Our customers make brushed motors for power tools and wipers, and their rotors are still wound one coil at a time.
We want to offer them an armature coil winding machine that one operator can load by hand.

1. Volume: 40 machines a year. We are a machine builder with our own welding, sheet metal and machining. Our mills have three axes, and no metal moulds or press tools are to be made for this product.
2. First rotor: core 40 mm across and 32 mm long, 12 slots, 8 mm shaft, hook commutator 24 mm across. It takes 12 coils of 40 turns in 0.8 mm enamelled copper wire.
3. The operator only loads and unloads. Winding, hooking the leads and trimming the wire ends are automatic.
4. A finished rotor within 25 s of pressing start.
5. Other rotors will follow. One setter must be able to change over without realigning the machine.
6. Wire comes on PT-25 spools, 230 mm across and 280 mm high. Wire pull must be adjustable up to at least 30 N, and a broken wire must stop the machine.
7. Nobody may reach the winding area while anything moves there, and access stays barred until it stands still. If power closes any guard, it may press on a hand with no more than 75 N.
8. Rotors are loaded standing, between 950 and 1250 mm above the floor.
9. Floor space, wire supply included and doors shut: 2.2 m wide, 1.2 m deep. Height: 2.3 m.
10. Mass: 700 kg at most.
11. Supply: 380 V three-phase with earth, 4.5 kW at most; compressed air at 4 to 6 bar.
12. Winding rooms are full of lint and enamel dust, which must not reach the electrics.

## Design

**Getting 480 turns into 25 seconds**

1. *Two flyers, on opposite sides of the rotor.* A flyer at 2500 rpm lays 40 turns in 0.96 s. I allow 0.95 s for hooking, shielding and indexing. One flyer needs 12 × 1.91 = 22.9 s, and a 3 s safety wait takes that past 25 s. Two flyers lay opposite coils together: 6 × 1.91 = 11.5 s. The price is that only even slot counts can be wound.

2. *Wire through the spindle, motor beside it.* The wire enters at the spindle's tail, so a motor in line would block it. A 1.5 kW, 2000 rpm servo sits below each spindle and drives it by a 60:48 toothed belt, which gives 2500 rpm.

3. *Light flyers.* At 2500 rpm, 10 g at 100 mm radius pulls outward with 0.01 × 262² × 0.1 = 69 N. Hub and arm are therefore 7075 aluminium, with adjustable weights for balance.

**Opening for the rotor without moving the motors**

4. *Sliding quills.* Each 62 mm quill carries its spindle 40 mm outward. The winding forms then stand 45.8 mm from the rotor's axis, 25.8 mm off the core. Letting the motor ride along would move another 8.2 kg a side and flex its cables every cycle. Instead the spindle slides in a splined sleeve that the belt turns.

5. *Cylinder above, lever between.* A 50 mm cylinder works through a 45:72 lever, so 25 mm of stroke gives 40 mm. At 4 bar it closes with 705 × 45/72 = 441 N, against a need that I put at 250 N, to be measured on the first head.

**Holding still what the wire circles**

6. *Forms hung on the flyers' own bearings.* The forms guide wire into the slots and must not turn, but any bracket to the frame would cross the wire's path. Each form runs on two bearings on the flyer hub, and the core it hugs holds it. When open, a sprung rubber pad holds it and a locator squares it from below.

7. *Hard, round edges.* Forms are D2 tool steel at 54 HRC, polished, with 0.8 mm radii where each turn drops over.

**Hooking and trimming**

8. *Mechanical fingers lifted from below.* A pusher raises two cams by 16 mm. They swing fingers that lay the leads beside the hooks, and the flyers draw the leads under. A sliding shield covers the hooks during winding. At the end, blades nick the wire and two grippers tear it off and keep the ends for the next rotor.

9. *Indexer behind the rotor.* The operator pushes the rotor straight into a collet. A spring shuts it and an 80 mm cylinder opens it: 2010 N at 4 bar against 187 × 9.5 = 1777 N at full travel. A 0.75 kW servo turns it through 90:30 gears.

**Wire pull**

10. *Electric brake and sprung dancer.* A 1 N m hysteresis brake on a wheel with 25.4 mm wire radius holds 39 N. The dancer takes up slack, and a sensor sees it swing away when the wire breaks. The tensioners swivel on posts outside the guard, where spools are threaded.

**Keeping hands and dust out**

11. *A shutter in the door.* A light curtain stops no flying wire, and a hand at 2 m/s covers the 190 mm to the flyer axis in 0.1 s. Swinging the 446 mm door for every rotor would eat the time left in the cycle. A polycarbonate shutter closes a clear opening of 270 × 180 mm. A 12 mm cylinder pulls it down with 51 N at 6 bar; its weight adds about 11 N.

12. *Locks that wait.* Shutter and door are locked by springs and freed only 3 s after drive torque is off.

13. *Drives and controls in the rear of the base.* A partition, foam-sealed doors, membrane grommets and filtered fan air are meant to keep dust away.

14. *A 20 mm steel table.* The heads of the screws that hold it to the base are sunk 11 mm, so a 12 mm plate would leave 1 mm under them. It weighs about 148 kg and stands on a welded base of 50 × 50 × 3 tube.

**Making 40 a year**

- Base: sawn tube and laser-cut, folded sheet, welded and powder coated.
- Guard: slotted aluminium profile with laser-cut panels.
- Flyer and index housings: iron cast from foam patterns, then bored. Ribs, pads and a hollow pedestal come with the casting, and machining stock stays only on seats and faces.
- Belt covers: sand-cast A356 with 1.5 degrees of draft.
- Spindles, collet and shields: turned, hardened or nitrided where they wear, then ground. The quills slide in bronze and are ground without hardening.
- Forms: milled from four sides on three axes, which rules out undercuts.
- Bought: servos, drives, cylinders, valves, bearings, belts, brakes, safety switches, hinges, latches and screws.

**Assembly**

1. Weld and coat the base; fit feet, air unit, switchgear and doors; bolt on the table.
2. Mount brackets, valves and lifts.
3. Build each head aside, with quill, spindle, lever, cylinder, servo, belt, flyer and form. Build the indexer aside too.
4. Align the heads on one axis and the indexer square to them. Tighten, ream the dowel holes through housings and table together, and drive the dowels.
5. Add guard, shutter, controls and tensioners; pipe and wire.
6. Set stop collars and push pins on a sample rotor; test earthing and interlocks.

**Check against the brief**

- Volume and shop (1): met; the castings need patterns, but no metal moulds or press tools.
- First rotor (2): **missed with the slot as drawn.** Two coil sides put 80 wires in each slot: 80 × 0.503 = 40.2 mm² of bare copper, against about 40 mm² behind the slot's mouth. Round wire can't fill that, so the buyer must be asked for the true slot, turns and wire size. Tooling made for the core; winding quality to be tested.
- Automatic hooking and trimming (3): **missed as drawn.** With the pusher up, the left flyer arm fouls the pusher bar at the 135 degree hooking position. I estimate 0.8 mm of clearance at 130 degrees. Either hooking is taught below 130 degrees or the bar is relieved and its screw moved before the first run. Nicking and tearing are also untried.
- 25 s (4): to be tested; estimate 21 s, of which 3 s is the safety wait.
- Changeover (5): to be tested on a second rotor. Each form leaves with its plate by one clamp screw; collet, shields and the locator's slot key are exchanged, then collars and pins are set. The collet's 16 mm body leaves only 0.5 mm of wall round a 15 mm shaft, so thick shafts need another spindle.
- Wire pull (6): torque met at the brake, 39 N. At 30 N and 6 m/s each brake makes 180 W of heat while winding, so its heat rating has to be checked against the cycle before release. The PT-25 spools fit under their shrouds, 350 mm across and 402 mm high. Dancer range and break detection to be tested.
- Access (7): shutter force met, about 62 N. Standstill within 3 s to be tested. **Missed for collet and grippers:** both can still move with the shutter open, for loading and threading. The gripper jaws open only 5 mm, but they shut with 217 N at 6 bar. Before release, both must be made to move only behind the bolted shutter, and to stay as they are if air or power fails. Springs push both shut, so how long they stay open without air has to be tested, and whether a loose rotor and a new wire stay put until the shutter is bolted. Outside the guard, wire runs at about 6 m/s over open tensioner wheels, left open for easy threading. Before release, each tensioner needs a hinged cover from shroud to belt cover, locked like the door until the flyers stand.
- Loading height (8): met; the opening spans 1005 to 1185 mm.
- Space (9): met as drawn; 1.89 m wide in work and 1.93 m with a tensioner swung straight out, 1.02 m deep, 2.05 m high. That leaves 0.27 m of width for the tensioners' covers, whose room has to be worked out.
- Mass (10): met by estimate, 570 kg.
- Supply (11): met for continuous load. The flyer servos give 3 kW, which draws about 3.5 kW at an assumed 85% efficiency, and the controls take 0.12 kW; the indexer turns only while the flyers stand. Peaks as the flyers speed up are to be tested. At 4 bar the quills should have force to spare, but the collet has only 13% in hand before cylinder friction, so its opening there is to be tested.
- Dust (12): **missed while the fans stand**, otherwise to be tested. The air inlets have filters but the fans' own grilles have none, so dust may enter there when the fans stand. The fans need the same filters before release; whether the drives then stay cool has to be tested.

One more weak spot: if the flyers turn while the forms are open, the forms turn with them and must be set upright by hand.

None of the changes called for above is in the model yet: it still has the unrelieved pusher bar, and it lacks the tensioners' covers, the fans' filters and the means to hold collet and grippers still until the shutter is bolted.

design.py (build123d, millimetres) builds the pieces and their assembly, and ends with product, the parts list, where each made piece names the folder of its shop programs. Its other words: bodies: what moves as one, the first standing still; joins: how the copies of a body hold; joints: a tree, each at 0 in the pose drawn; stops: copies that meet at the end of a range; loops: pins that close a linkage; couples: gears, screws, belts and cables; followers: pushed along until they touch; springs: their two ends; cables: drawn only; order: each copy with the way it comes from, and how far; show: about six seconds of the product at work; along: threaded on before the wire is fixed; beside: lies by the product; yearly: how many are made in a year; spec: the ratings, loads, sizes and flows of such a product; drives: what moves each axis; tools: tool points with their payload; harnesses: wires and cables with their ends, holds and runs, cut to length; tolerances: datums, sizes and fits that matter, by piece. Part 1 of 9:

FILE: design.py
"""Double-flyer armature winding machine."""

import functools
import math

from build123d import *


# ---- Base. Places on a panel are (across, up) from its middle, as seen from outside.
WIDTH, DEPTH = 1000, 950
BASE_Z, TABLE_Z, TABLE_T = 95, 785, 20
BASE_TOP = TABLE_Z - TABLE_T
TABLE_CORNER, EDGE_BREAK = 2, 0.5  # radius of the table's corners; chamfer on machined edges that a hand meets
TUBE, TUBE_WALL, TUBE_R, VENT_D = 50, 3, 4, 5
BAY_X, BAY_Y, BAY_H = WIDTH - 2 * TUBE, DEPTH - 2 * TUBE, BASE_TOP - BASE_Z - 2 * TUBE
LEG_X, LEG_Y = (WIDTH - TUBE) / 2, (DEPTH - TUBE) / 2
FOOT_PLATE_T, FOOT_THREAD, FOOT_D = 20, 20, 80
CROSS_RAILS_Y = (-120, 120)
GUSSET, GUSSET_T, GUSSET_HOLE = 90, 12, 25
SHEET, RETURN = 1.5, 20  # the cabinet's sheet and the depth of its folded edges
DOORWAY_W, SIDE_DOORWAY_W, DOORWAY_H, DOORWAY_UP = 400, 380, 455, -12.5
FRONT_DOOR_X, SIDE_DOOR_X = 33, -23
REAR_DOORS_X = (-215, 215)
DOOR_GAP, DOOR_PIVOT_IN, DOOR_PIVOT_DEEP = 2.5, 18, 10
JAMB_BEND = (DOOR_PIVOT_IN + DOOR_GAP + 2 * SHEET, DOOR_PIVOT_DEEP - 2 * SHEET)  # its centre from the pivot: the open door's face rests on this bend
DOOR_SWING = round(math.degrees(math.atan2(*JAMB_BEND) + math.acos((DOOR_PIVOT_DEEP + 2 * SHEET) / math.hypot(*JAMB_BEND))), 1)
LATCH_IN, LATCH_PIVOT, LATCH_CUT = 50, 32, (22, 84)
LOUVRE, LOUVRE_X, LOUVRE_TOP, LOUVRE_PITCH, LOUVRES = (92, 22, 7), 26, 136, 36, 9
AIR_RECESS, AIR_RECESS_AT = (200, 310, 140), (-308, -85)
AIR_UNIT_AT, AIR_UNIT_HOLES, AIR_BOWLS, AIR_HOSE_HOLE = (-22, 15), 24, [(-27, -14, 30), (27, -14, 30)], (-26, -100, 55)
AIR_IN, AIR_VALVE_X, AIR_OUT, AIR_ELBOW = -47, 65, 83, 13  # along the air unit
BREAKER_RECESS, BREAKER_RECESS_AT = (122, 182, 88), (329, 84)
BREAKER, BREAKER_UP, BREAKER_FACE, BREAKER_COVERS, BREAKER_HOLES = (75, 130, 68), 6, 84, 158, [(-12.5, -55.5), (12.5, 55.5)]
BREAKER_WAY, BREAKER_WAY_UP = (62, 12), 73  # for the cables, behind the covers
SHROUD_SKIRT, SHROUD_SCREW_AT = (83, 40), (-12.5, 55.5)  # reach and height of the covers' skirts round those ways
SMALL_PLUGS, SMALL_PLUG_D, LARGE_PLUG_AT, LARGE_PLUG_D = [(-351, 227), (-49, 237)], 19, (-249, 229), 33
SIDE_PANEL_W, SIDE_PANEL_Y, SIDE_GLAND_AT = 532, -159, (-107, 238)
MAINS_GLAND_AT = (-425, 250)
FAN_PANEL_W, FAN_PANEL_Y = 315, 266.5
FANS_AT, FAN_PITCH, GRILLE_RADII, GRILLE_SLOT, GRILLE_SPOKE = [(8, 165), (8, -150)], 105, (18, 31, 44, 57), 7, 14
STRIP, STRIP_X, STRIP_HOLES = (30, 5), 143.5, (260, 67, -126, -260)
FLOOR_T, PARTITION_Y, PARTITION_W, PARTITION_RETURN = 2, 144, WIDTH - 2 * (SHEET + STRIP[1]), 15  # its side folds lie on the panel strips
FLOOR_Z = BASE_Z + TUBE + FLOOR_T
PARTITION_WAYS, PARTITION_WAY_D = [(-445, 165), (445, 165), (-465, 264), (-445, -215), (440, 125)], 25
DOOR_SEAL, JAMB_CORNER = (3.5, 4), RETURN + 3  # the seal's free thickness and width; how far the jambs end short of the corners
DUMP_VALVE, DUMP_VALVE_AT, DUMP_VALVE_HOLES = (50, 70, 36), (265, 60), [(-17, -20), (17, 20)]
EARTH_STUDS, DOOR_STUD_IN, DOOR_STUDS_UP, FILTER_T = [(42, 42), (42, -42)], 75, (-180, -262), 12

# ---- Switch cabinet. Places are on the mounting plate, as seen from the rear.
MOUNT, MOUNT_BOSS, MOUNT_HOLES = (840, 520, 4), 18.5, (770, 490)
MOUNT_Y = PARTITION_Y + MOUNT_BOSS + MOUNT[2]
FLYER_DRIVE, FLYER_DRIVES_AT = (80, 180, 180), [(-320, 130), (-120, 130)]
INDEX_DRIVE, INDEX_DRIVE_AT = (70, 168, 180), (-220, 130)
DIN_LENGTH, DIN_HOLES, DIN_RAILS_AT = 320, 305, [(100, 140), (-220, -115), (220, -115)]
DUCT, DUCT_PITCH, DUCTS = (40, 60), 25, [(760, (0, -15)), (350, (-195, -210))]  # each length and place
TERMINALS, TERMINAL_PITCH = 47, 5.3
DEVICES = {  # rail, places along it, and width, height, depth, nose and shoulder
    "Power supply": (0, [-128], (40, 125, 113, 110, 100)), "Circuit protector": (0, [-94], (22.5, 90, 98, 70, 70)), "Controller": (0, [-24], (110, 100, 75, 70, 55)),
    "Extension module": (0, [54], (45, 100, 75, 70, 55)), **{name: (0, [x], (22.5, 100, 115, 80, 95)) for name, x in (("Safety relay", 89), ("Safety timer", 112.5), ("Shutter relay", 136))},
    "Branch breaker": (1, [-123, -69, -15], (53.4, 85, 68, 45, 44)), "Contactor": (1, [85, 37], (45, 58, 73, 34.8, 51.1)), "Control breaker": (1, [128], (35.6, 85, 68, 45, 44)),
    "End stop": (2, [s * (TERMINALS + 1) / 2 * TERMINAL_PITCH for s in (-1, 1)], (5.2, 45, 35, 30, 25)),
    "Terminal": (2, [(k - (TERMINALS - 1) / 2) * TERMINAL_PITCH for k in range(TERMINALS)], (5.2, 47.7, 42, 33.4, 31.5))}
EARTH_BAR_AT, EARTH_BAR_HOLES, EARTH_WAYS, EARTH_PITCH = (0, -115), 90, 8, 9
LOOM_X, LOOM_Y = 405, 248  # the looms run round the edge
BOARD, BOARD_R, BOARD_AT, BOARD_HOLES, BOARD_LIFT = (100, 80, 1.6), 2, (320, 130), (90, 70), 8

# ---- Guard
PROFILE, SLOT_MOUTH, SLOT_LIP, SLOT_WIDE, SLOT_FLOOR, PROFILE_CORE = 30, 8.2, 2.2, 16.5, 9, 6.8  # slot B8
GUARD_H, PANEL_T, PANEL_GAP, PANEL_EDGE = 700, 2, 1, 10
GUARD_MID, GUARD_TOP = TABLE_Z + GUARD_H / 2, TABLE_Z + GUARD_H
POST_X, POST_Y = (WIDTH - PROFILE) / 2, (DEPTH - PROFILE) / 2
SPAN_X, SPAN_Y, SPAN_H = WIDTH - 2 * PROFILE, DEPTH - 2 * PROFILE, GUARD_H - 2 * PROFILE
MULLION_X, SIDE_POST_Y, PANEL_RAIL_UP = 240, -132, 61
WING_W, WING_X, MIDDLE_W = POST_X - MULLION_X - PROFILE, (POST_X + MULLION_X) / 2, 2 * MULLION_X - PROFILE
CONTROL_H, LOWER_H = (SPAN_H - PROFILE) / 2 - PANEL_RAIL_UP, (SPAN_H - PROFILE) / 2 + PANEL_RAIL_UP
BELT_BAY_W, BELT_BAY_Y = POST_Y + SIDE_POST_Y - PROFILE, (SIDE_POST_Y - POST_Y) / 2
SIDE_BAY_W, SIDE_BAY_Y = POST_Y - SIDE_POST_Y - PROFILE, (SIDE_POST_Y + POST_Y) / 2
SILL_SCREWS, SIDE_SILL_SCREWS = (-380, 0, 380), (-200, 200)
SCREEN, SCREEN_CUT, SCREEN_VIEW, SCREEN_AT = (184, 146), (172, 134), (141, 108), (0, 27)
BUTTONS_UP, START_X, STOP_X, LIT_BUTTONS_X = -79, -75, 75, (-34, 0, 34)
WINDOW, PANE, PANE_T, PANE_SPACER = (270, 515), (362, 576), 5, 10
DOOR_T, STRIKE_T, CONTROL_STUD_AT = 5, 6, (-50, -108)
HATCH, HATCH_UP = (300, 180), -40  # the loading opening
PANE_SCREWS = [(171, 279), (171, 247), (139, 279)]  # at each corner
PANE_BACK = -DOOR_T - PANE_SPACER - PANE_T
GUIDE_W, GUIDE_T, GUIDE_LIP, SHUTTER_BAR_W = 30, 15, 14, 18
SHUTTER, SHUTTER_T, SHUTTER_UP, SHUTTER_STROKE = (329, 215), 10, 162, 200
SHUTTER_ROD_AT, SHUTTER_ARM_UP, SHUTTER_ARM_SCREWS = (-200, 0, -42), 230, (-140, -116)
SHUTTER_BARREL, SHUTTER_PORTS = 13.3, [(0, 10, -6), (0, 10, -38 - SHUTTER_STROKE)]  # it shuts with less than 75 N
SHUTTER_BRACKET_SCREWS = [(-214, -8), (-192, -8), (-172, 2)]
HINGE_X, HINGE_UP, HINGE, HINGE_T, HINGE_HOLE = -224, 191, 56, 6, 16
HANDLE_AT, HANDLE_PITCH = (207, 23), 120
CATCH_X, CATCH_UP = 104, 303
SWITCH, SWITCH_PITCH, SWITCH_Z, SWITCH_GAP, START_STROKE = (18, 72), 56, -53, 5, 4.2
SWITCH_UP, SWITCH_ARM_T = SHUTTER_ARM_UP - SHUTTER_STROKE, 8
SHUTTER_LOCK, SHUTTER_LOCK_PITCH, BOLT_D, BOLT_STROKE = (30, 120), 100, 8, 10
INTERLOCK_T, INTERLOCK_UP, INTERLOCK_Z, INTERLOCK_SCREWS = 4, (-209, 90), (-72, -8), (-200, -110, 50)
INTERLOCK_X = MIDDLE_W / 2 - INTERLOCK_T
ACTUATOR_X = INTERLOCK_X - 1.5 * SWITCH[0] - SWITCH_GAP
LOCK, LOCK_AT, LOCK_HEAD, LOCK_HOLES = (40, 146, 30), (-70, -48), 14, [(-15, -32), (15, -32), (0, -122)]  # from the tongue's slot
TONGUE, TONGUE_PITCH, TONGUE_PLATE_T = (14, 3, 44), 24, 6
TOWER_OUT, TOWER_FOOT, TOWER_D, POLE_D, POLE_HOLE = 29, 1450, 50, 18, 18.5
TOWER_BODY, LENS_FIRST, LENS_H, LENS_PITCH = 285, 405, 57, 64  # over the pole's end
TOWER_BRACKET_Z, TOWER_BRACKET_T, TOWER_BRACKET_R, TOWER_SCREWS, TOWER_CABLE_Z = 1483, 5, 7.5, (-36, -69), 1292
COVER_R, COVER_DEEP, COVER_WALL, COVER_EDGE, COVER_HOLE = 105, 92, 4, 16, 30
COVER_SCREWS = [(x, y) for x in (-92, 92) for y in (-270, 0)]
COVER_BUSH_FLANGE, COVER_BUSH_RECESS = (32, 3), (24, 2)
BELT_SHIELD_W, BELT_SHIELD_TOP, BELT_SHIELD_DEEP, BELT_SHIELD_SLOT, BELT_SHIELD_GAP = 228, 72, 28, 106, 3

# ---- Flyer heads. Stations run outward from the rotor's axis, with the forms closed.
AXIS_Y, AXIS_H = -285, 310
AXIS_Z = TABLE_Z + AXIS_H
OPEN = 40  # the stroke of each quill; it stands open
HEAD_AT, HEAD_L, HEAD_BOX_L, HEAD_TOP = 240, 228, 170, 205
HEAD_HALF, PEDESTAL_HALF, FOOT_HALF, FOOT_T, CAST_WALL = 56, 90, 116, 20, 12
HEAD_SCREWS = [(x, z) for x in (-104, 104) for z in (25, 203)]
HEAD_DOWELS, HEAD_RIBS, PAD, SCREW_PAD_D = [(-104, 70), (104, 158)], (44, 184), 3, 22
RIB_H, HEAD_WINDOW = 95, (140, 116, 15, (-185, 110))
HOME_AT, HOME_PAD_UP, HOME_GAP = 443, 60, 1
HEAD_LID_HOLES, LID_T = (100, 156), 3
QUILL_D, QUILL_AT, QUILL_L = 62, 172, 178
QUILL_BORE, QUILL_THREAD, QUILL_ROOM, SLEEVE_ROOM = 41, 50, QUILL_AT + QUILL_L + OPEN - HEAD_AT, 56
LINER_D, LINER_L, LINER_FLANGE, NIPPLE_AT, QUILL_WIPER = 74, 148, 8, 70, (70, 5)
LINER_PIN_AT, LINER_PIN, LINER_BORE = 25, (6, 24), QUILL_D + 0.04  # pressing it in closes the bore by 0.03
SPINDLE_AT, SPINDLE_L, SPINDLE_D = 128, 418, 25
WIRE_BORES = [(14, 160), (12, 300), (10, SPINDLE_L)]  # wider toward the nose, so that the wire's end meets no step
NOSE_BEARINGS_AT, TAIL_BEARING_AT, WAVE_SPRING_T, SPINDLE_THREAD_TO = (182, 194), 328, 2, 349
SPLINE, SPLINE_PLAY, SPLINE_FROM, SPLINE_TO = (6, 18, 22, 5), 0.12, 372, 528  # ISO 14: splines, root, tip, width
SLEEVE_AT, SLEEVE_L, SLEEVE_D, SLEEVE_BEARINGS_AT, SLEEVE_SPACERS_AT = 412, 119, 40, (418, 453), (433, 468)
COLLAR_AT, COLLAR_SCREW = SLEEVE_AT + SLEEVE_L, (14, 6, 7)
CAP_T, CAP_CIRCLE, SLEEVE_SPACER, SLEEVE_SPLINE_L = 8, 85, (48, 20), 50
CAP_SPIGOT = (74, 2)  # its register is bored with the bearings' seat
BELT_PITCH, BELT_W, BELT_TEETH, FLYER_TEETH, MOTOR_TEETH, BELT_CENTRES = 5, 25, 140, 48, 60, 214.79
PULLEY_AT, PULLEY_L, BELT_MID = 488, 34, 15.5
MOTOR_PLATE_T, MOTOR_PLATE_UP, MOTOR_PLATE_SLOTS = 12, (-66, 78), [(x, y) for x in (-80, 80) for y in (-52, 56)]
DOG_AT, DOG, DOG_SEAT, DOG_PIN_UP, DOG_SCREWS = 305, (24, 34, 40), 28, 54, (-14, 14)
LEVER_LONG, LEVER_SHORT, LEVER_T, LEVER_PIN = 72, 45, 10, 10
PIVOT_AT, PIVOT_UP, PIVOT_D, PIVOT_HALF, PIVOT_SEAT = DOG_AT + OPEN / 2, DOG_PIN_UP + LEVER_LONG, 12, HEAD_HALF + PAD, 12
PIVOT_FITS = (PIVOT_D - 0.03, PIVOT_D + 0.02)  # free in the bush, tight in one wall
RAM_UP, RAM_STROKE = PIVOT_UP + LEVER_SHORT, OPEN * LEVER_SHORT / LEVER_LONG
LEVER_TILT = math.degrees(math.atan(OPEN / 2 / LEVER_LONG))
RAM_BORE, RAM_RESERVE, RAM_PAD = 50, 2.5, 68  # the quill meets its own stops before the piston does
RAM_SIZE = (RAM_BORE, RAM_STROKE + 2 * RAM_RESERVE)
CLEVIS_D, CLEVIS_L, CLEVIS_SLOT, CLEVIS_NOSE, CLEVIS_BUSH = 24, 62, 52, (-98, -31), (16, PIVOT_D, LEVER_T)  # the nose's bush takes the lever's side thrust
DAMPER_AT = (0, 85, 290)

# ---- Flyers and forms. Across a flyer, y runs out along its arm.
HUB_AT, HUB_D, HUB_L, HUB_FLAT, HUB_GAP = 76, 60, 90, -14, (12, 48)
HUB_CLAMP_SCREWS, HUB_SET_SCREW = [(20, -8, 55), (20, -8, 68)], 70
HUB_BACK, WIRE_WAY = -24, (10, 16)  # the flat that offsets the arm's mass; width and floor of the wire's slot
ARM_T, ARM_SCREWS = 8, [(-14, 97), (-14, 115)]  # (radius, station)
HUB_PULLEY_AT, TIP_PULLEY_AT = (12, 106), (100, 40)
WEIGHT_AT, WEIGHT, TIP_WEIGHT_AT, TIP_WEIGHT = (-62.5, 114), (26, 8.5), (-95, 38), (12, 22.5)  # they balance the flyer along its arm, in two planes
HUB_TRIM, HUB_TRIM_DEEP, COLLAR_FLAT = [(-19, y, 0) for y in (-5, 5)], 21, 18.2  # two holes and a flat balance it across the arm
BRAKE_R, BRAKE_ANGLE = 39, 45
BRAKE_XY = (BRAKE_R * math.cos(math.radians(BRAKE_ANGLE)), BRAKE_R * math.sin(math.radians(BRAKE_ANGLE)))
BRAKE_ROD_AT, BRAKE_TUBE_AT, BRAKE_SPRING, BRAKE_FLOAT = 60, 140, (150, 184), 4
BRAKE_PIN, BRAKE_PIN_AT, BRAKE_PLAY = (2, 14), 143, 2  # the tube's float takes up the pin's play, then lifts the pad off
BRAKE_CAP_AT, BRAKE_CAP_SEAT = 180, (10, 8)
FORM_ROWS = [(5.8, 34, 42, 3), (28, 54, 100, 5), (50, 54, 100, 5)]  # station, width, height, corner; the lip covers the slot's edge
FORM_BACK, FORM_W, FORM_H = FORM_ROWS[-1][:3]
FORM_PLATE_T, FORM_SCREWS, FORM_BEARINGS_AT, FORM_CLAMP_SCREW = 8, (32, 52), (56, 64), (19.5, 10, 16)
FORM_GAP, FORM_SOLE = 0.25, 44  # round the core; the half width and the depth of the edge that the locator squares
FORM_PIN, FORM_PIN_AT = (2.5, 12), (15.5, 17)
FORM_LIP_R, FORM_DOWEL, FORM_DOWELS = 0.8, (4, 14), [(0, -30), (0, 30)]
FORM_CHEEKS, FORM_CROWN = (52, 50.5), 30  # half widths of the plate; the wider cheek offsets the clamp's slit
FORM_WEIGHT, FORM_WEIGHT_AT = (44.5, 17, 13), (16, 6)  # from the guide's pivot
LEAD_PIVOT, LEAD_T, LEAD_SWING = (-42, 35), 6, 17  # (up, station)
LEAD_ROOM, LEAD_FLOAT, CAM_PLAY = 7, 0.15, 0.05  # the pivot's shoulder, the guide's end float on it, and the play at each face of the cam
FINGER_FACE, FINGER_BACK, FINGER_SCREWS, FINGER_T, FINGER_REACH = 13.2, 29, (19.5, 25.5), 6, 13.5  # stations with the guide swung in
FINGER_POCKET = (15.2, 2.1, 4)  # for the hook: station, end and depth
BLADE_EDGE, BLADE_T, BLADE_NOSE, BLADE_SET = 12.3, 1.5, 3.3, 0.5  # the edge stops 0.5 off the commutator, in the wire
LEAD_BLOCK_SCREWS, LEAD_SPRING = [(24, 9.5), (32, 9.5)], (9.8, -9.5, 19)  # from the guide's pivot
CAM_T, CAM_STROKE, CAM_RESERVE, CAM_FOOT, CAM_STEM, CAM_BUSH = 4, 16, 0.5, (-13, -8), 5.6, (5, 7.5, 6)  # the bush's neck, flange and length
CAM_PIN, CAM_PIN_AT, CAM_WEDGE = (4, 10), (28, 1), (10, 4.5)  # angle and length of the flank's last stretch, which presses the blade into the wire
CAM_PIN_BORE = CAM_PIN[0] - 0.02  # honed for a press fit
CAM_RETURN, LEAD_TAIL = 15, (-9.5, 5.8)  # the slope of the foot's side, and the corner of the guide's tail that it bears on

# ---- Indexer. Stations run to the rear from the middle of the core.
CORE_D, CORE_L, SLOTS, ROTOR_SHAFT_D, COMMUTATOR_D, COMMUTATOR_AT = 40, 32, 12, 8, 24, 28
INDEX_AT, INDEX_L, INDEX_HALF, INDEX_WALL = 250, 140, 85, 20
INDEX_SCREWS = [(x, z) for x in (-102, 102) for z in (20, 120)]
INDEX_DOWELS, INDEX_RIBS, INDEX_BORE = [(-102, 58), (102, 82)], (40, 100), 48
INDEX_LID_HOLES, INDEX_WINDOW = (158, 120), (110, 105, 15, (0, -218))
INDEX_SILL_Z = AXIS_Z + INDEX_WINDOW[3][1] - INDEX_WINDOW[1] / 2
COLLET_AT, COLLET_MOUTH, COLLET_BODY, COLLET_ANGLE, COLLET_L, COLLET_LIFT = 52, 22, 16, 8, 58, 1.5
COLLET_SLIT, COLLET_STOP, COLLET_OPEN = (1, 40), 26, 0.08
COLLET_GROOVE = (3.05, 12, 5.5, 0.5)  # width, length, floor, corner
COLLET_CONE = (COLLET_MOUTH - COLLET_BODY) / 2 / math.tan(math.radians(COLLET_ANGLE))
INDEX_SPINDLE_L, INDEX_BEARINGS_AT = 348, (252, 377)
DRAW_BORES = [(13, 218), (11, INDEX_SPINDLE_L)]
MODULE, WHEEL_TEETH, PINION_TEETH, BACKLASH, GEAR_FACE = 1.5, 90, 30, 0.06, 18
GEAR_CENTRES, WHEEL_AT, PINION_AT, INDEX_KEY_AT = MODULE * (WHEEL_TEETH + PINION_TEETH) / 2, 350, 351, 363
DRAW_SPRING, DRAW_NUT_END, UNLOAD = (400, 436), 452, 130
PILLAR_X, PILLAR_L, BRIDGE_T, RELEASE_BORE, RELEASE_STROKE = 56, 76, 12, 80, 10
BRIDGE_AT = INDEX_AT + INDEX_L + PILLAR_L
HOLDER_AT, HOLDER_CIRCLE, HOLDER_SET_SCREW, JOURNAL_D = 155, 74, 40, 45
INNER_SHIELD, OUTER_SHIELD, SHIELD_STROKE = (34, 30, 27, 205), (38, 34.06, 25, 133), 20  # outside, bore, from, to
SHIELD_NOTCH, SHIELD_EDGE_R, SHIELD_MOUTH_R = (12, 19), 0.8, 0.95  # the radii that the wire is drawn over, on the inner and the outer shield
YOKE_T, YOKE_SEAT, SHIELD_ROD_X, SHIELD_ROD_L = 10, OUTER_SHIELD[0] - 0.04, 66, 34
CARRIER_AT, CARRIER_T, CARRIER_LEAN, CARRIER_PIN_R = 160, 24, 24, 85  # leaning, the grippers' rods touch the leads; upright, they clear the wire
GRIPPER_R, GRIPPER_AT, GRIPPER_D, GRIP_STROKE = 44, 36, 12, 5
GRIPPER_GUIDE, GRIPPER_RELIEF = (6.1, 56), 9.5
GRIPPER_SPRING = (GRIPPER_AT + GRIPPER_GUIDE[1], CARRIER_AT + CARRIER_T - 6)  # from the relief's floor to the piston rod: it keeps the jaw shut without air
JAW_SPIGOT, JAW_CUP, JAW_STEP = 8.4, 10, 1.2  # the spigot kinks the wire into the cup
SWING_AT, SWING_STROKE, SWING_BRACKET_T, SWING_SCREWS = (70, -81.5, 212), 35, 12, (-25, 25)
CARRIER_PIN = (CARRIER_PIN_R * math.sin(math.radians(CARRIER_LEAN)), -CARRIER_PIN_R * math.cos(math.radians(CARRIER_LEAN)))
CARRIER_SWING = CARRIER_LEAN + math.degrees(math.asin((SWING_STROKE - CARRIER_PIN[0]) / CARRIER_PIN_R))

# ---- Lifts, valves and ways through the table
LIFT_STROKE, LOCATOR_BORE, PUSHER_BORE = 75, 20, 32
GUIDED = {20: ((83, 36, 112), (81, 30, 10), 128, (12, 54, 10), 5, (72, 24), (70, 18)),  # guided cylinders: body, plate, height, guide rods with their pitch and the piston rod, thread, holes below and on top
          32: ((112, 48, 112.5), (110, 44, 12), 134.5, (20, 78, 16), 8, (96, 34), (96, 30))}
LOCATOR_H, PUSHER_H = GUIDED[LOCATOR_BORE][2], GUIDED[PUSHER_BORE][2]
LOCATOR_AT, PUSHER_AT, LIFT_PORTS_UP = (0, -7, 45), (0, 37, 18), (22, 80)
LIFT_BASE, LIFT_BASE_FRONT, LIFT_BASE_SCREWS, LIFT_PLATE_T = (156, 90), -27, [(x, y) for x in (-67, 67) for y in (-14, 52)], 12
LIFT_REED_Y = 11
ROTOR_SENSOR, ROTOR_SENSOR_UP, ROTOR_SENSOR_HOLES = (20, 31, 11), 26, [(-7, -12.7), (-7, 12.7)]
SLOT_KEY, SLOT_KEY_X, SLOT_KEY_SCREWS, SLOT_KEY_NOSE = (8, 30, 32), 8.25, (-9, 9), (8, 2.5, 1)  # the nose's length, depth and fall
LOCATOR_RELIEF, PUSH_PIN_AT, PUSH_PIN_NOSE = (60, 1), (45.5, -1), (5, 16)
PUSH_PIN_UP = AXIS_H + LEAD_PIVOT[0] + CAM_FOOT[0] + CAM_STROKE - PUSHER_AT[2] - PUSHER_H - LIFT_STROKE  # the pins are set for the blades' depth at the end of the stroke
VALVES_AT, VALVES, VALVE_PITCH, VALVE_BASE, VALVE_HOLES = (-150, 260), 10, 20, (256, 80, 28), (240, 66)  # from the middle of the port face
VALVE_STATIONS = [(k - (VALVES - 1) / 2) * VALVE_PITCH for k in range(VALVES)]
VALVE_OUTLETS, VALVE_INPUTS, VALVE_INLET, VALVE_SOCKET = (8, 20), (34, 47, 60), (-114, 0, 12), (-110, 36, 42)
THIRD_SOCKETS = (0, 2, 4)  # the stations of the quills and the locator
REED, REED_FOOT, TIE_PITCH = (22, 5.2, 4), (6, 6, 2.8), 150
TABLE_WAYS = {"right": (320, 406), "left": (140, 406), "index": (220, 406), "loom": (405, 185), "air": (-275, 55), "valves": (-352, 296)}
WAY_BORE, SERVO_WAY_BORE, LOOM_WAY_BORE = 10, 14, 20  # each grommet's membrane stretches round its bundle
TABLE_WAY_D, TABLE_EARTH_AT, LIFTING_EYES = 32, (420, -40), (340, 830)

# ---- Tensioners. Places are (out from the post, up from the flyer axis); the wire runs in the plane through the post.
TENSION_X, TENSION_SWING, SWIVEL_LIMIT, TENSION_POST_D, TENSION_SPIGOT = 650, 30, 45, 30, 24
BRACKET, BRACKET_NOSE, BRACKET_SCREWS, BRACKET_CLAMP = (285, 50, 25), 35, (-230, -180), 23
SWIVEL_STOP, SWIVEL_DOG = (10, 16), (7, 5)
PLATE_FRONT, PLATE_T = -13, 6
PLATE_OUTLINE = [(-12, -28, 2), (39, -28, 3), (39, 25, 5), (148, 25, 25), (148, 166, 5), (219, 166, 5), (219, 82, 6), (278, 82, 10), (278, -280, 8), (192, -280, 8),
                 (192, -158, 10), (158, -158, 5), (158, -108, 6), (39, -108, 8), (39, -157, 4), (-12, -157, 2)]
PLATE_HOLES = [(45, -58, 24), (22, -58, 6), (215, -38, 6), (181, 82, 3.4)]
EDGE_SCREW_AT, EDGE_CLIP_AT, EDGE_CLIP = (219, 104), (278, -65), (8, 28, 1.5)  # they hold the wire's end while a spool is changed
PLATE_SCREWS = (-38, -92, -146)
PULLEY_D, PULLEY_ROOT, PULLEY_W, WHEEL_LINING = 30, 24, 9, 1
GUIDE_PULLEY_AT, IDLER_AT, WHEEL_XY, WHEEL_D, WHEEL_ROOT, BRAKE_CIRCLE = (47, 12), (232, -77), (202, 24), 58, 50, 40
DANCER_AT, DANCER_ANGLE, DANCER_L, DANCER_TAIL, DANCER_W, DANCER_T, DANCER_MID = (202, 144), 33, 150, 70, 20, 6, -9
DANCER_RANGE, DANCER_STOP_R, DANCER_SENSOR_R = (-25, 9), 40, 46  # the spring swings it to the first end, the wire to the second
DANCER_BUFFER, DANCER_BUSH, DANCER_SHOULDER = (14, 6, 7), (12, 8, 15.5), 16  # 0.5 of end float
BUMPER_AT, BUMPER, BUMPER_WALL, BUMPER_SCREWS = (167, 166), (30, 10), 5, [(-8, -12), (8, -12)]  # on the plate's top edge; the pad's length and thickness
DANCER_HOLES = (-131, -12)
CLAMP_AT, CLAMP_POST, CLAMP_SLIDE, CLAMP_SINK = 50, (13, 9), 12, 3
ANCHOR_AT, ANCHOR_SCREWS, SPRING_OUT, DANCER_SPRING = (267, -243), (-16, -28), 6, (1.8, 10)
PINCH_AT, PINCH_BLOCK, PINCH_SCREWS, PINCH_KNOB_X = (158, -133), (32, 38), [(7, -13), (7, 13)], 20
ROLLER_D, ROLLER_X, PINCH_LIFT, PINCH_SPRING = 29, 48, 2, (-15, 3)
WIPER_AT, WIPER_PITCH = (221, -257), 42
JUNCTION_SCREWS = [(149, -36), (160, -36), (179, -36)]
CABLE_D, CABLE_CLIP_AT, CLIP_REACH = 8.6, (30, -140), 12

# ---- Wire supply
SPOOLS_AT, WIRE_D, EYELET_D = [(718, -60), (-805, -172)], 0.8, 6
SPOOL_H, SPOOL_FLANGES, SPOOL_BARREL, SPOOL_FLANGE_T, WIRE_LAYER = 280, (230, 215), (130, 110), 15, 5  # PT-25
SHROUD_D, SHROUD_WALL, SHROUD_H, SHROUD_LID_T = 350, 3, 402, 10

# ---- Catalogue sizes
PITCHES = {3: 0.5, 4: 0.7, 5: 0.8, 6: 1, 8: 1.25, 10: 1.5, 12: 1.75, 20: 2.5}
THREAD_RELIEFS = {6: (4.4, 2), 8: (6, 2.5), 10: (7.7, 3), 16: (13.7, 3)}  # DIN 76: diameter, width
SCREW_HEADS = {"ISO4762": {3: (5.5, 3, 2.5), 4: (7, 4, 3), 5: (8.5, 5, 4), 6: (10, 6, 5), 8: (13, 8, 6), 10: (16, 10, 8), 12: (18, 12, 10)},
               "ISO7380": {3: (5.7, 1.65, 2), 4: (7.6, 2.2, 2.5), 5: (9.5, 2.75, 3), 6: (10.5, 3.3, 4), 8: (14, 4.4, 5)},
               "ISO10642": {5: (11.2, 3.1, 3)}}  # across, high, key
NUTS = {"ISO4032": {4: (7, 3.2), 5: (8, 4.7)}, "ISO4035": {6: (10, 3.2), 8: (13, 4), 12: (18, 6), 16: (24, 8), 20: (30, 10)}}  # across flats, high
HEX_HEADS = {12: (18, 7.5)}  # ISO 4017: across flats, high
BEARINGS = {"625": (5, 16, 5), "6001": (12, 28, 8), "6005": (25, 47, 12), "7005": (25, 47, 12), "6006": (30, 55, 13), "6008": (40, 68, 15)}
SERVOS = {130: (145, 9, 110, 6, 12, 22, 55, 8, 192, 90), 80: (90, 6.6, 70, 3, 8, 19, 35, 6, 112, 76)}  # circle, hole, spigot and its height, flange, shaft and its length, key, body, encoder
COMPACTS = {20: (35.5, 37, 22, 5, 10, 6, 6, 5, 6), 50: (65.5, 45, 46.5, 8, 16, 8, 10, 9.73, 8.2), 80: (95.5, 54, 72, 10, 20, 10, 12, 9.73, 8.2)}  # ISO 21287: body, length less stroke, square, thread, rod, its stand-out and thread, port and its place

ADD, CUT = Mode.ADD, Mode.SUBTRACT
X, Y, Z = Vector(1, 0, 0), Vector(0, 1, 0), Vector(0, 0, 1)
ORIGIN = [(0, 0, 0)]


# ======== Patterns and features


def grid(across, up, z=0, at=(0, 0)):
    """The four corners of a rectangle."""
    return [(at[0] + x * across / 2, at[1] + y * up / 2, z) for x in (-1, 1) for y in (-1, 1)]


def circle_of(d, z=0, count=4, start=45, at=(0, 0)):
    turns = [math.radians(start + 360 * k / count) for k in range(count)]
    return [(at[0] + d / 2 * math.cos(a), at[1] + d / 2 * math.sin(a), z) for a in turns]


def level(places, z):
    return [(p[0], p[1], z) for p in places]


def aim(at, way, across=None):
    """A place whose z points along way."""
    return Plane(origin=at, z_dir=way, x_dir=across or (Y if abs(Vector(way).X) > 0.9 else X - Vector(way) * Vector(way).X)).location


def block(x, y, z, mode=ADD):
    """A box; each side is (from, to), or a size about 0."""
    spans = [sorted(s) if isinstance(s, tuple) else (-s / 2, s / 2) for s in (x, y, z)]
    with Locations(tuple((a + b) / 2 for a, b in spans)):
        Box(*(b - a for a, b in spans), mode=mode)


def boss(d, length, places=ORIGIN, way=Z, mode=ADD):
    with Locations(*[aim(p, way) for p in places]):
        Cylinder(d / 2, length, align=(Align.CENTER, Align.CENTER, Align.MIN), mode=mode)


def drill(d, depth, places=ORIGIN, way=Z):
    boss(d, depth, places, way, CUT)


def tap(d, depth, places=ORIGIN, way=Z):
    """A blind thread; its core hole goes two pitches further."""
    drill(d, depth, places, way)
    drill(round(d - PITCHES[d], 1), depth + 2 * PITCHES[d], places, way)


def counterbore(d, depth, head, sunk, places, way):
    drill(d, depth, places, way)
    drill(head, sunk, places, way)


def stepped_bore(steps):
    """Diameters along z, each (diameter, where it ends)."""
    for d, end in steps:
        drill(d, end)


def countersink(size, depth, places, way):
    """For ISO 10642."""
    head = SCREW_HEADS["ISO10642"][size][0]
    drill(size + 0.5, depth, places, way)
    with Locations(*[aim(p, way) for p in places]):
        Cone(head / 2, size / 2, (head - size) / 2, align=(Align.CENTER, Align.CENTER, Align.MIN), mode=CUT)


def outline(corners):
    """A sketch through corners (u, v) or (u, v, radius)."""
    points = [c[:2] for c in corners]
    turn = sum(a[0] * b[1] - b[0] * a[1] for a, b in zip(points, points[1:] + points[:1]))
    with BuildSketch(mode=Mode.PRIVATE) as shape:
        Polygon(*(points if turn > 0 else points[::-1]), align=None)
        for u, v, radius in (c for c in corners if len(c) > 2):
            fillet(shape.vertices().sort_by_distance((u, v, 0))[0], radius)
    return shape.sketch


def symmetric(half):
    return outline(half + [(-c[0], *c[1:]) for c in reversed(half)])


def rectangle(w, h, r=0, at=(0, 0)):
    return outline([(at[0] + x * w / 2, at[1] + y * h / 2, r)[:3 if r else 2] for x, y in ((-1, -1), (1, -1), (1, 1), (-1, 1))])


def slot(length, width, at=(0, 0), angle=0):
    with BuildSketch(mode=Mode.PRIVATE) as shape:
        with Locations(at):
            SlotOverall(length, width, rotation=angle)
    return shape.sketch


def hexagon(flats):
    return outline([p[:2] for p in circle_of(flats / math.cos(math.radians(30)), count=6, start=0)])


def prism(sketch, start, end, plane=Plane.XY, mode=ADD):
    extrude(plane.offset(start) * sketch, amount=end - start, dir=plane.z_dir, mode=mode)


def turned(corners, mode=ADD):
    """A section through corners (diameter, z), revolved about z."""
    revolve(Plane.XZ * outline([(c[0] / 2, *c[1:]) for c in corners]), Axis.Z, mode=mode)


def shaft(steps, start=0, edge=0.5):
    """Diameters along z, each (diameter, where it ends), chamfered at both ends."""
    corners, z = [(0, start), (steps[0][0] - 2 * edge, start)], start + edge
    for d, end in steps:
        corners, z = corners + [(d, z), (d, end)], end
    turned(corners[:-1] + [(d, z - edge), (d - 2 * edge, z), (0, z)])


def stud_to(d, shoulder):
    """Steps of a shaft: a thread and its relief, up to a shoulder."""
    neck, wide = THREAD_RELIEFS[d]
    return [(d, shoulder - wide), (neck, shoulder)]


def stud_from(d, shoulder, end):
    neck, wide = THREAD_RELIEFS[d]
    return [(neck, shoulder + wide), (d, end)]


def lead_in(d, z, way=Z, size=0.5):
    with Locations(aim((0, 0, z), way)):
        Cone(d / 2 + size, d / 2, size, align=(Align.CENTER, Align.CENTER, Align.MIN), mode=CUT)


def spacer(outside, bore, length):
    with BuildPart() as piece:
        shaft([(outside, length)], edge=0.3)
        drill(bore, length)
        lead_in(bore, 0)
        lead_in(bore, length, -Z)
    return piece.part


def keyseat(width, length, floor, z, way):
    prism(slot(length, width), floor, floor + 20, Plane((0, 0, z), x_dir=Z, z_dir=way), CUT)


def fold(edge, out, length, depth, t=SHEET, r=None):
    """An edge folded toward -z with an inside radius of r, or of t; its outer face passes through edge and looks along out."""
    r = r or t
    section = outline([(-r - t - 1, 0), (0, 0, r + t), (0, -depth), (-t, -depth), (-t, -t, r), (-r - t - 1, -t)])
    prism(section, -length / 2, length / 2, Plane(edge, x_dir=out, z_dir=out.cross(Z)))


def tray(w, h, depth=RETURN, t=SHEET):
    """Sheet with its face on z = 0 and four edges folded back; the corners are relieved and nearly closed."""
    block(w - 4 * t, h - 4 * t, (-t, 0))
    for s in (-1, 1):
        fold((s * w / 2, 0, 0), X * s, h - 4 * t, depth, t)
        fold((0, s * h / 2, 0), Y * s, w - 4 * t, depth, t)
        block((s * w / 2, s * (w / 2 - t)), h - 2 * t - 0.4, (-depth, -3 * t))
        block(w - 2 * t - 0.4, (s * h / 2, s * (h / 2 - t)), (-depth, -3 * t))


def doorway(x, w):
    """An opening with head, sill and jambs folded inward."""
    y, h, relief, jamb = DOORWAY_UP, DOORWAY_H, 2.5 * SHEET, DOORWAY_H - 2 * JAMB_CORNER
    for size in ((w, h + 2 * relief), (w + 2 * relief, jamb + 2 * SHEET)):
        prism(rectangle(*size, at=(x, y)), -SHEET, 0, mode=CUT)
    for s in (-1, 1):
        fold((x, y + s * h / 2, 0), Y * -s, w - 2 * SHEET, RETURN)
        fold((x + s * w / 2, y, 0), X * -s, jamb, RETURN)


def ring(outside, bore, length, start=0):
    with BuildPart() as piece:
        boss(outside, length, [(0, 0, start)])
        drill(bore, length, [(0, 0, start)])
    return piece.part


def drilled_sheet(w, h, t, hole, places, r=2):
    with BuildPart() as piece:
        prism(rectangle(w, h, r), 0, t)
        drill(hole, t, level(places, 0))
    return piece.part


# ======== Base


def square_tube(length):
    with BuildPart() as tube:
        prism(rectangle(TUBE, TUBE, TUBE_R), 0, length)
        prism(rectangle(TUBE - 2 * TUBE_WALL, TUBE - 2 * TUBE_WALL, TUBE_R - TUBE_WALL), 0, length, mode=CUT)
    return tube.part


def make_leg():
    return square_tube(BASE_TOP - BASE_Z - FOOT_PLATE_T)


def frame_rail(length):
    with BuildPart() as rail:
        add(square_tube(length))
        drill(VENT_D, TUBE_WALL, [(0, -TUBE / 2, length / 2)], Y)  # vent for welding
    return rail.part


def make_long_rail():
    return frame_rail(BAY_X)


def make_side_rail():
    return frame_rail(BAY_Y)


def make_foot_plate():
    return drilled_sheet(TUBE, TUBE, FOOT_PLATE_T, FOOT_THREAD, ORIGIN, TUBE_R)


def make_gusset():
    with BuildPart() as gusset:
        prism(outline([(8, 0), (GUSSET, 0), (GUSSET, 15), (15, GUSSET), (0, GUSSET), (0, 8)]), 0, GUSSET_T)
        drill(10, GUSSET_T, [(GUSSET_HOLE, GUSSET_HOLE, 0)])  # M10
    return gusset.part


def make_floor():
    x, y, lap = BAY_X / 2 - 1, BAY_Y / 2 - 1, 20
    with BuildPart() as floor:
        prism(symmetric([(x, -y - lap), (x, -y), (x + lap, -y), (x + lap, y), (x, y), (x, y + lap)]), 0, FLOOR_T)
        block(PARTITION_W, (PARTITION_Y - 25, PARTITION_Y + 10), (0, FLOOR_T))  # tabs under the partition's ends
        drill(AIR_HOSE_HOLE[2], FLOOR_T, [(AIR_RECESS_AT[0] + AIR_HOSE_HOLE[0], -DEPTH / 2 - AIR_HOSE_HOLE[1], 0)])
    return floor.part


def make_partition():
    h = BAY_H - FLOOR_T
    with BuildPart() as wall:
        tray(PARTITION_W, h, PARTITION_RETURN)
        drill(PARTITION_WAY_D, SHEET, level(PARTITION_WAYS, 0), -Z)
        drill(4.5, SHEET, [(DUMP_VALVE_AT[0] - x, DUMP_VALVE_AT[1] + y, 0) for x, y in DUMP_VALVE_HOLES], -Z)
    return wall.part


def make_plate_boss():
    return ring(20, 8, MOUNT_BOSS)  # M8


def make_panel_strip():
    return drilled_sheet(STRIP[0], BAY_H, STRIP[1], 5, [(0, y) for y in STRIP_HOLES], 0)  # M5


def door_pivot(w, hand):
    """Across from the middle of a doorway; hand is 1 where the latch is on the right."""
    return -hand * (w / 2 - DOOR_GAP - DOOR_PIVOT_IN)


def hung_doorway(x, w, hand):
    doorway(x, w)
    drill(6.2, DOORWAY_H + 2 * SHEET, [(x + door_pivot(w, hand), DOORWAY_UP - DOORWAY_H / 2 - SHEET, -DOOR_PIVOT_DEEP)], Y)


def make_front_panel():
    with BuildPart() as panel:
        tray(BAY_X, BAY_H)
        hung_doorway(FRONT_DOOR_X, DOORWAY_W, 1)
        for size, at in ((AIR_RECESS, AIR_RECESS_AT), (BREAKER_RECESS, BREAKER_RECESS_AT)):
            prism(rectangle(*size[:2], at=at), -SHEET, 0, mode=CUT)
        drill(SMALL_PLUG_D, SHEET, level(SMALL_PLUGS, 0), -Z)
        drill(LARGE_PLUG_D, SHEET, [(*LARGE_PLUG_AT, 0)], -Z)
    return panel.part


def make_right_panel():
    with BuildPart() as panel:
        tray(SIDE_PANEL_W, BAY_H)
        hung_doorway(SIDE_DOOR_X, SIDE_DOORWAY_W, -1)
        drill(16.3, SHEET, [(*SIDE_GLAND_AT, 0)], -Z)
    return panel.part


def make_left_panel():
    with BuildPart() as panel:
        tray(SIDE_PANEL_W, BAY_H)
        drill(16.3, SHEET, [(-SIDE_GLAND_AT[0], SIDE_GLAND_AT[1], 0)], -Z)
    return panel.part


def make_rear_panel():
    with BuildPart() as panel:
        tray(BAY_X, BAY_H)
        for x, hand in zip(REAR_DOORS_X, (1, -1)):
            hung_doorway(x, DOORWAY_W, hand)
        drill(20.3, SHEET, [(*MAINS_GLAND_AT, 0)], -Z)
    return panel.part


def door_leaf(w, hand):
    h = DOORWAY_H - 2 * DOOR_GAP
    tray(w - 2 * DOOR_GAP, h)
    drill(6.2, h, [(door_pivot(w, hand), -h / 2, -DOOR_PIVOT_DEEP)], Y)
    prism(rectangle(*LATCH_CUT, at=(hand * (w / 2 - LATCH_IN), 0)), -SHEET, 0, mode=CUT)


def make_cabinet_door():
    with BuildPart() as door:
        door_leaf(DOORWAY_W, 1)
    return door.part


def louvre_hood():
    length, width, high = LOUVRE
    with BuildPart() as hood:
        prism(outline([(0, -SHEET), (width, -SHEET), (width, 0), (0, high)]), -length / 2, length / 2, Plane.YZ)
        prism(symmetric([(length / 2, -SHEET), (length / 2, 0), (length / 2 - high, high)]), -width, 0, Plane.XZ, Mode.INTERSECT)
    return hood.part


def make_louvred_door():
    hood, places = louvre_hood(), [(LOUVRE_X, LOUVRE_TOP - k * LOUVRE_PITCH) for k in range(LOUVRES)]
    with BuildPart() as door:
        door_leaf(SIDE_DOORWAY_W, -1)
        with Locations(*level(places, 0)):
            add(hood)
        with Locations(*level(places, -SHEET)):
            add(hood, mode=CUT)
    return door.part


def make_door_stop():
    with BuildPart() as stop:
        prism(rectangle(40, 20, 2), -3, 0)
    return stop.part


def make_jamb_corner():
    """It completes a jamb of the switch cabinet, so that the seal is backed all round."""
    with BuildPart() as corner:
        block(RETURN - SHEET, JAMB_CORNER + SHEET, (0, SHEET))
    return corner.part


def recess_box(size):
    """Its back lies on z = 0, and it opens toward -z."""
    tray(size[0] + 2 * SHEET, size[1] + 2 * SHEET, size[2])


def make_air_recess():
    x, deep, d = AIR_HOSE_HOLE
    with BuildPart() as box:
        recess_box(AIR_RECESS)
        drill(d, SHEET, [(-x, -AIR_RECESS[1] / 2, -AIR_RECESS[2] - SHEET - deep)], -Y)
        drill(5.5, SHEET, [(-AIR_UNIT_AT[0], AIR_UNIT_AT[1] + s * AIR_UNIT_HOLES, 0) for s in (-1, 1)], -Z)
        drill(16, SHEET, [(-AIR_UNIT_AT[0] - AIR_OUT - AIR_ELBOW, AIR_UNIT_AT[1], 0)], -Z)  # for the tube to the valves
    return box.part


def make_breaker_recess():
    with BuildPart() as box:
        recess_box(BREAKER_RECESS)
        drill(4.5, SHEET, [(-x, BREAKER_UP + y, 0) for x, y in BREAKER_HOLES], -Z)
        for s in (-1, 1):
            prism(slot(*BREAKER_WAY, (0, BREAKER_UP + s * BREAKER_WAY_UP)), -SHEET, 0, mode=CUT)
    return box.part


def make_fan_panel():
    with BuildPart() as panel:
        prism(rectangle(FAN_PANEL_W, BAY_H - 2, 2), -SHEET, 0)
        with BuildSketch():
            for at in FANS_AT:
                for r in GRILLE_RADII:
                    spoke = math.degrees(math.asin((GRILLE_SLOT + GRILLE_SPOKE) / 2 / r))
                    for start in (30, 150, 270):
                        SlotArc(Edge.make_circle(r, Plane((*at, 0)), start + spoke, start + 120 - spoke), GRILLE_SLOT)
        extrude(amount=-SHEET, mode=CUT)
        drill(4.5, SHEET, [p for at in FANS_AT for p in grid(FAN_PITCH, FAN_PITCH, at=at)], -Z)
        drill(5.5, SHEET, [(s * STRIP_X, y, 0) for s in (-1, 1) for y in STRIP_HOLES], -Z)
    return panel.part


TABLE_SCREWS = grid(BAY_X - 2 * GUSSET_HOLE, BAY_Y - 2 * GUSSET_HOLE)
SILL_HOLES = [(x, s * POST_Y) for s in (-1, 1) for x in SILL_SCREWS] + [(s * POST_X, SIDE_BAY_Y + y) for s in (1, -1) for y in SIDE_SILL_SCREWS]
BRACKET_HOLES = [(s * (TENSION_X + x), AXIS_Y) for s in (1, -1) for x in BRACKET_SCREWS]
LIFT_HOLES = [(x, AXIS_Y + y) for x, y in LIFT_BASE_SCREWS]
VALVE_SCREWS = [(VALVES_AT[0] + s * VALVE_HOLES[0] / 2, VALVES_AT[1] + VALVE_HOLES[1]) for s in (-1, 1)]


def under_housings(head, index):
    return [(s * (HEAD_AT + z), AXIS_Y + s * x) for s in (1, -1) for x, z in head] + [(-x, AXIS_Y + INDEX_AT + z) for x, z in index]

HOUSING_HOLES, DOWEL_HOLES = under_housings(HEAD_SCREWS, INDEX_SCREWS), under_housings(HEAD_DOWELS, INDEX_DOWELS)


def make_table():
    with BuildPart() as table:
        block(WIDTH, DEPTH, (-TABLE_T, 0))
        chamfer(table.edges().filter_by(Plane.XY), EDGE_BREAK)
        prism(rectangle(WIDTH, DEPTH, TABLE_CORNER), -TABLE_T, 0, mode=Mode.INTERSECT)
        counterbore(11, TABLE_T, 18, 11, TABLE_SCREWS, -Z)
        drill(12, TABLE_T, level(HOUSING_HOLES + grid(*LIFTING_EYES), 0), -Z)  # M12; the last four take lifting eyes
        drill(10, TABLE_T, level(BRACKET_HOLES, 0), -Z)  # M10
        drill(8, TABLE_T, level(LIFT_HOLES + DOWEL_HOLES, 0), -Z)  # M8, and reamed with the housings for the dowels
        drill(6, TABLE_T, level(SILL_HOLES, 0), -Z)  # M6
        drill(5, TABLE_T, level([*VALVE_SCREWS, TABLE_EARTH_AT], 0), -Z)  # M5
        drill(TABLE_WAY_D, TABLE_T, level(TABLE_WAYS.values(), 0), -Z)
    return table.part


# ======== Switch cabinet


def drive_holes(size, at=(0, 0)):
    return grid(size[0] - 12, size[1] - 12, at=at)


def duct_holes(length):
    return 35 - length / 2, 0, length / 2 - 35


DRIVE_SCREWS = [p for at in FLYER_DRIVES_AT for p in drive_holes(FLYER_DRIVE, at)] + drive_holes(INDEX_DRIVE, INDEX_DRIVE_AT)
DIN_SCREWS = [(x + s * DIN_HOLES / 2, y) for x, y in DIN_RAILS_AT for s in (-1, 1)]
DUCT_SCREWS = [(x + along, y) for length, (x, y) in DUCTS for along in duct_holes(length)]
EARTH_SCREWS = [(EARTH_BAR_AT[0] + s * EARTH_BAR_HOLES / 2, EARTH_BAR_AT[1]) for s in (-1, 1)]
BOARD_SCREWS = grid(*BOARD_HOLES, at=BOARD_AT)


def make_mounting_plate():
    w, h, t = MOUNT
    with BuildPart() as plate:
        prism(rectangle(w, h, 5), -t, 0)
        drill(9, t, grid(*MOUNT_HOLES), -Z)
        drill(4, t, level(DRIVE_SCREWS + DIN_SCREWS + DUCT_SCREWS + EARTH_SCREWS, 0), -Z)  # M4
        drill(4.2, t, BOARD_SCREWS, -Z)  # clinch standoffs
    return plate.part


def make_brake_board():
    return drilled_sheet(*BOARD, 3.2, grid(*BOARD_HOLES), BOARD_R)


# ======== Guard


def profile_section():
    face = PROFILE / 2
    groove = symmetric([(4.25, face - SLOT_FLOOR), (SLOT_WIDE / 2, face - 5), (SLOT_WIDE / 2, face - SLOT_LIP), (SLOT_MOUTH / 2, face - SLOT_LIP), (SLOT_MOUTH / 2, face + 1)])
    with BuildSketch(mode=Mode.PRIVATE) as section:
        RectangleRounded(PROFILE, PROFILE, 2)
        with PolarLocations(0, 4):
            add(groove, mode=CUT)
        Circle(PROFILE_CORE / 2, mode=CUT)
    return section.sketch


def profile(length, tapped=(0, 1), keyholes=(), screws=()):
    """Slot B8 profile along z. Its ends are tapped M8; keyholes let a key through to a neighbour's core screw."""
    face = PROFILE / 2
    with BuildPart() as bar:
        extrude(profile_section(), amount=length)
        for end in tapped:
            drill(8, 24, [(0, 0, end * length)], -Z if end else Z)
        if keyholes:
            drill(6, PROFILE, [(0, face, z) for z in keyholes], -Y)
        if screws:
            counterbore(6.6, PROFILE, 11, SLOT_FLOOR, [(0, face, length / 2 + z) for z in screws], -Y)
    return bar.part


def make_corner_post():
    ends = (PROFILE / 2, GUARD_H - PROFILE / 2)
    with BuildPart() as post:
        add(profile(GUARD_H, (), ends))
        drill(6, PROFILE, [(PROFILE / 2, 0, z) for z in ends], -X)
    return post.part


def make_tower_post():
    with BuildPart() as post:
        add(make_corner_post())
        drill(11, PROFILE, [(PROFILE / 2, 0, TOWER_CABLE_Z - TABLE_Z)], -X)
        drill(6, PROFILE, [(PROFILE / 2, 0, GUARD_H / 2 + PANEL_RAIL_UP)], -X)
    return post.part


MULLION_KEYHOLES = (SPAN_X / 2 - MULLION_X, SPAN_X / 2 + MULLION_X)


def make_top_rail():
    return profile(SPAN_X, keyholes=MULLION_KEYHOLES)


def make_sill_rail():
    return profile(SPAN_X, keyholes=MULLION_KEYHOLES, screws=SILL_SCREWS)


def make_mullion():
    return profile(SPAN_H)


def make_control_mullion():
    return profile(SPAN_H, keyholes=[SPAN_H / 2 + PANEL_RAIL_UP])


def make_panel_rail():
    return profile(WING_W)


def make_side_top_rail():
    return profile(SPAN_Y, keyholes=[SPAN_Y / 2 + SIDE_POST_Y])


def make_side_post():
    return profile(GUARD_H - PROFILE, (1,), [PROFILE / 2])


def make_side_sill():
    return profile(SIDE_BAY_W, screws=SIDE_SILL_SCREWS)


def panel_holes(w, h, sides=(), ends=()):
    """(across, up, the way to the nearest profile) in a bay of w x h: the corners, and more along the sides and ends."""
    x, y = w / 2 - PANEL_EDGE, h / 2 - PANEL_EDGE
    return [(s * x, v, 90 - 90 * s) for s in (-1, 1) for v in (-y, *sides, y)] + [(u, s * y, 90 * s) for s in (-1, 1) for u in ends]


WING_HOLES, BACK_HOLES = panel_holes(WING_W, SPAN_H, [0]), panel_holes(MIDDLE_W, SPAN_H, [0])
CONTROL_HOLES, LOWER_HOLES = panel_holes(WING_W, CONTROL_H), panel_holes(WING_W, LOWER_H)
BELT_BAY_HOLES, SIDE_BAY_HOLES = panel_holes(BELT_BAY_W, GUARD_H - PROFILE, [PROFILE / 2]), panel_holes(SIDE_BAY_W, SPAN_H, [0], [0])
ROOF_HOLES = [h for h in panel_holes(SPAN_X, SPAN_Y, (-280, 280), (-300, 300)) if min(abs(h[0]), abs(h[1])) <= 300]
CORNER_HOLES = [p for x, y in PANE_SCREWS for p in grid(2 * x, 2 * y)]
LEAF_HOLES = [(HINGE_X + HINGE_HOLE, s * HINGE_UP + k * HINGE_HOLE) for s in (-1, 1) for k in (-1, 1)]
JAMB_HOLES = [(x - 2 * HINGE_HOLE, y) for x, y in LEAF_HOLES]
HANDLE_HOLES = [(HANDLE_AT[0], HANDLE_AT[1] + s * HANDLE_PITCH / 2) for s in (-1, 1)]
CATCHES = [(CATCH_X, s * CATCH_UP) for s in (-1, 1)]
SWITCH_HOLES, SHUTTER_LOCK_HOLES, TONGUE_HOLES = ([(0, s * pitch / 2) for s in (-1, 1)] for pitch in (SWITCH_PITCH, SHUTTER_LOCK_PITCH, TONGUE_PITCH))
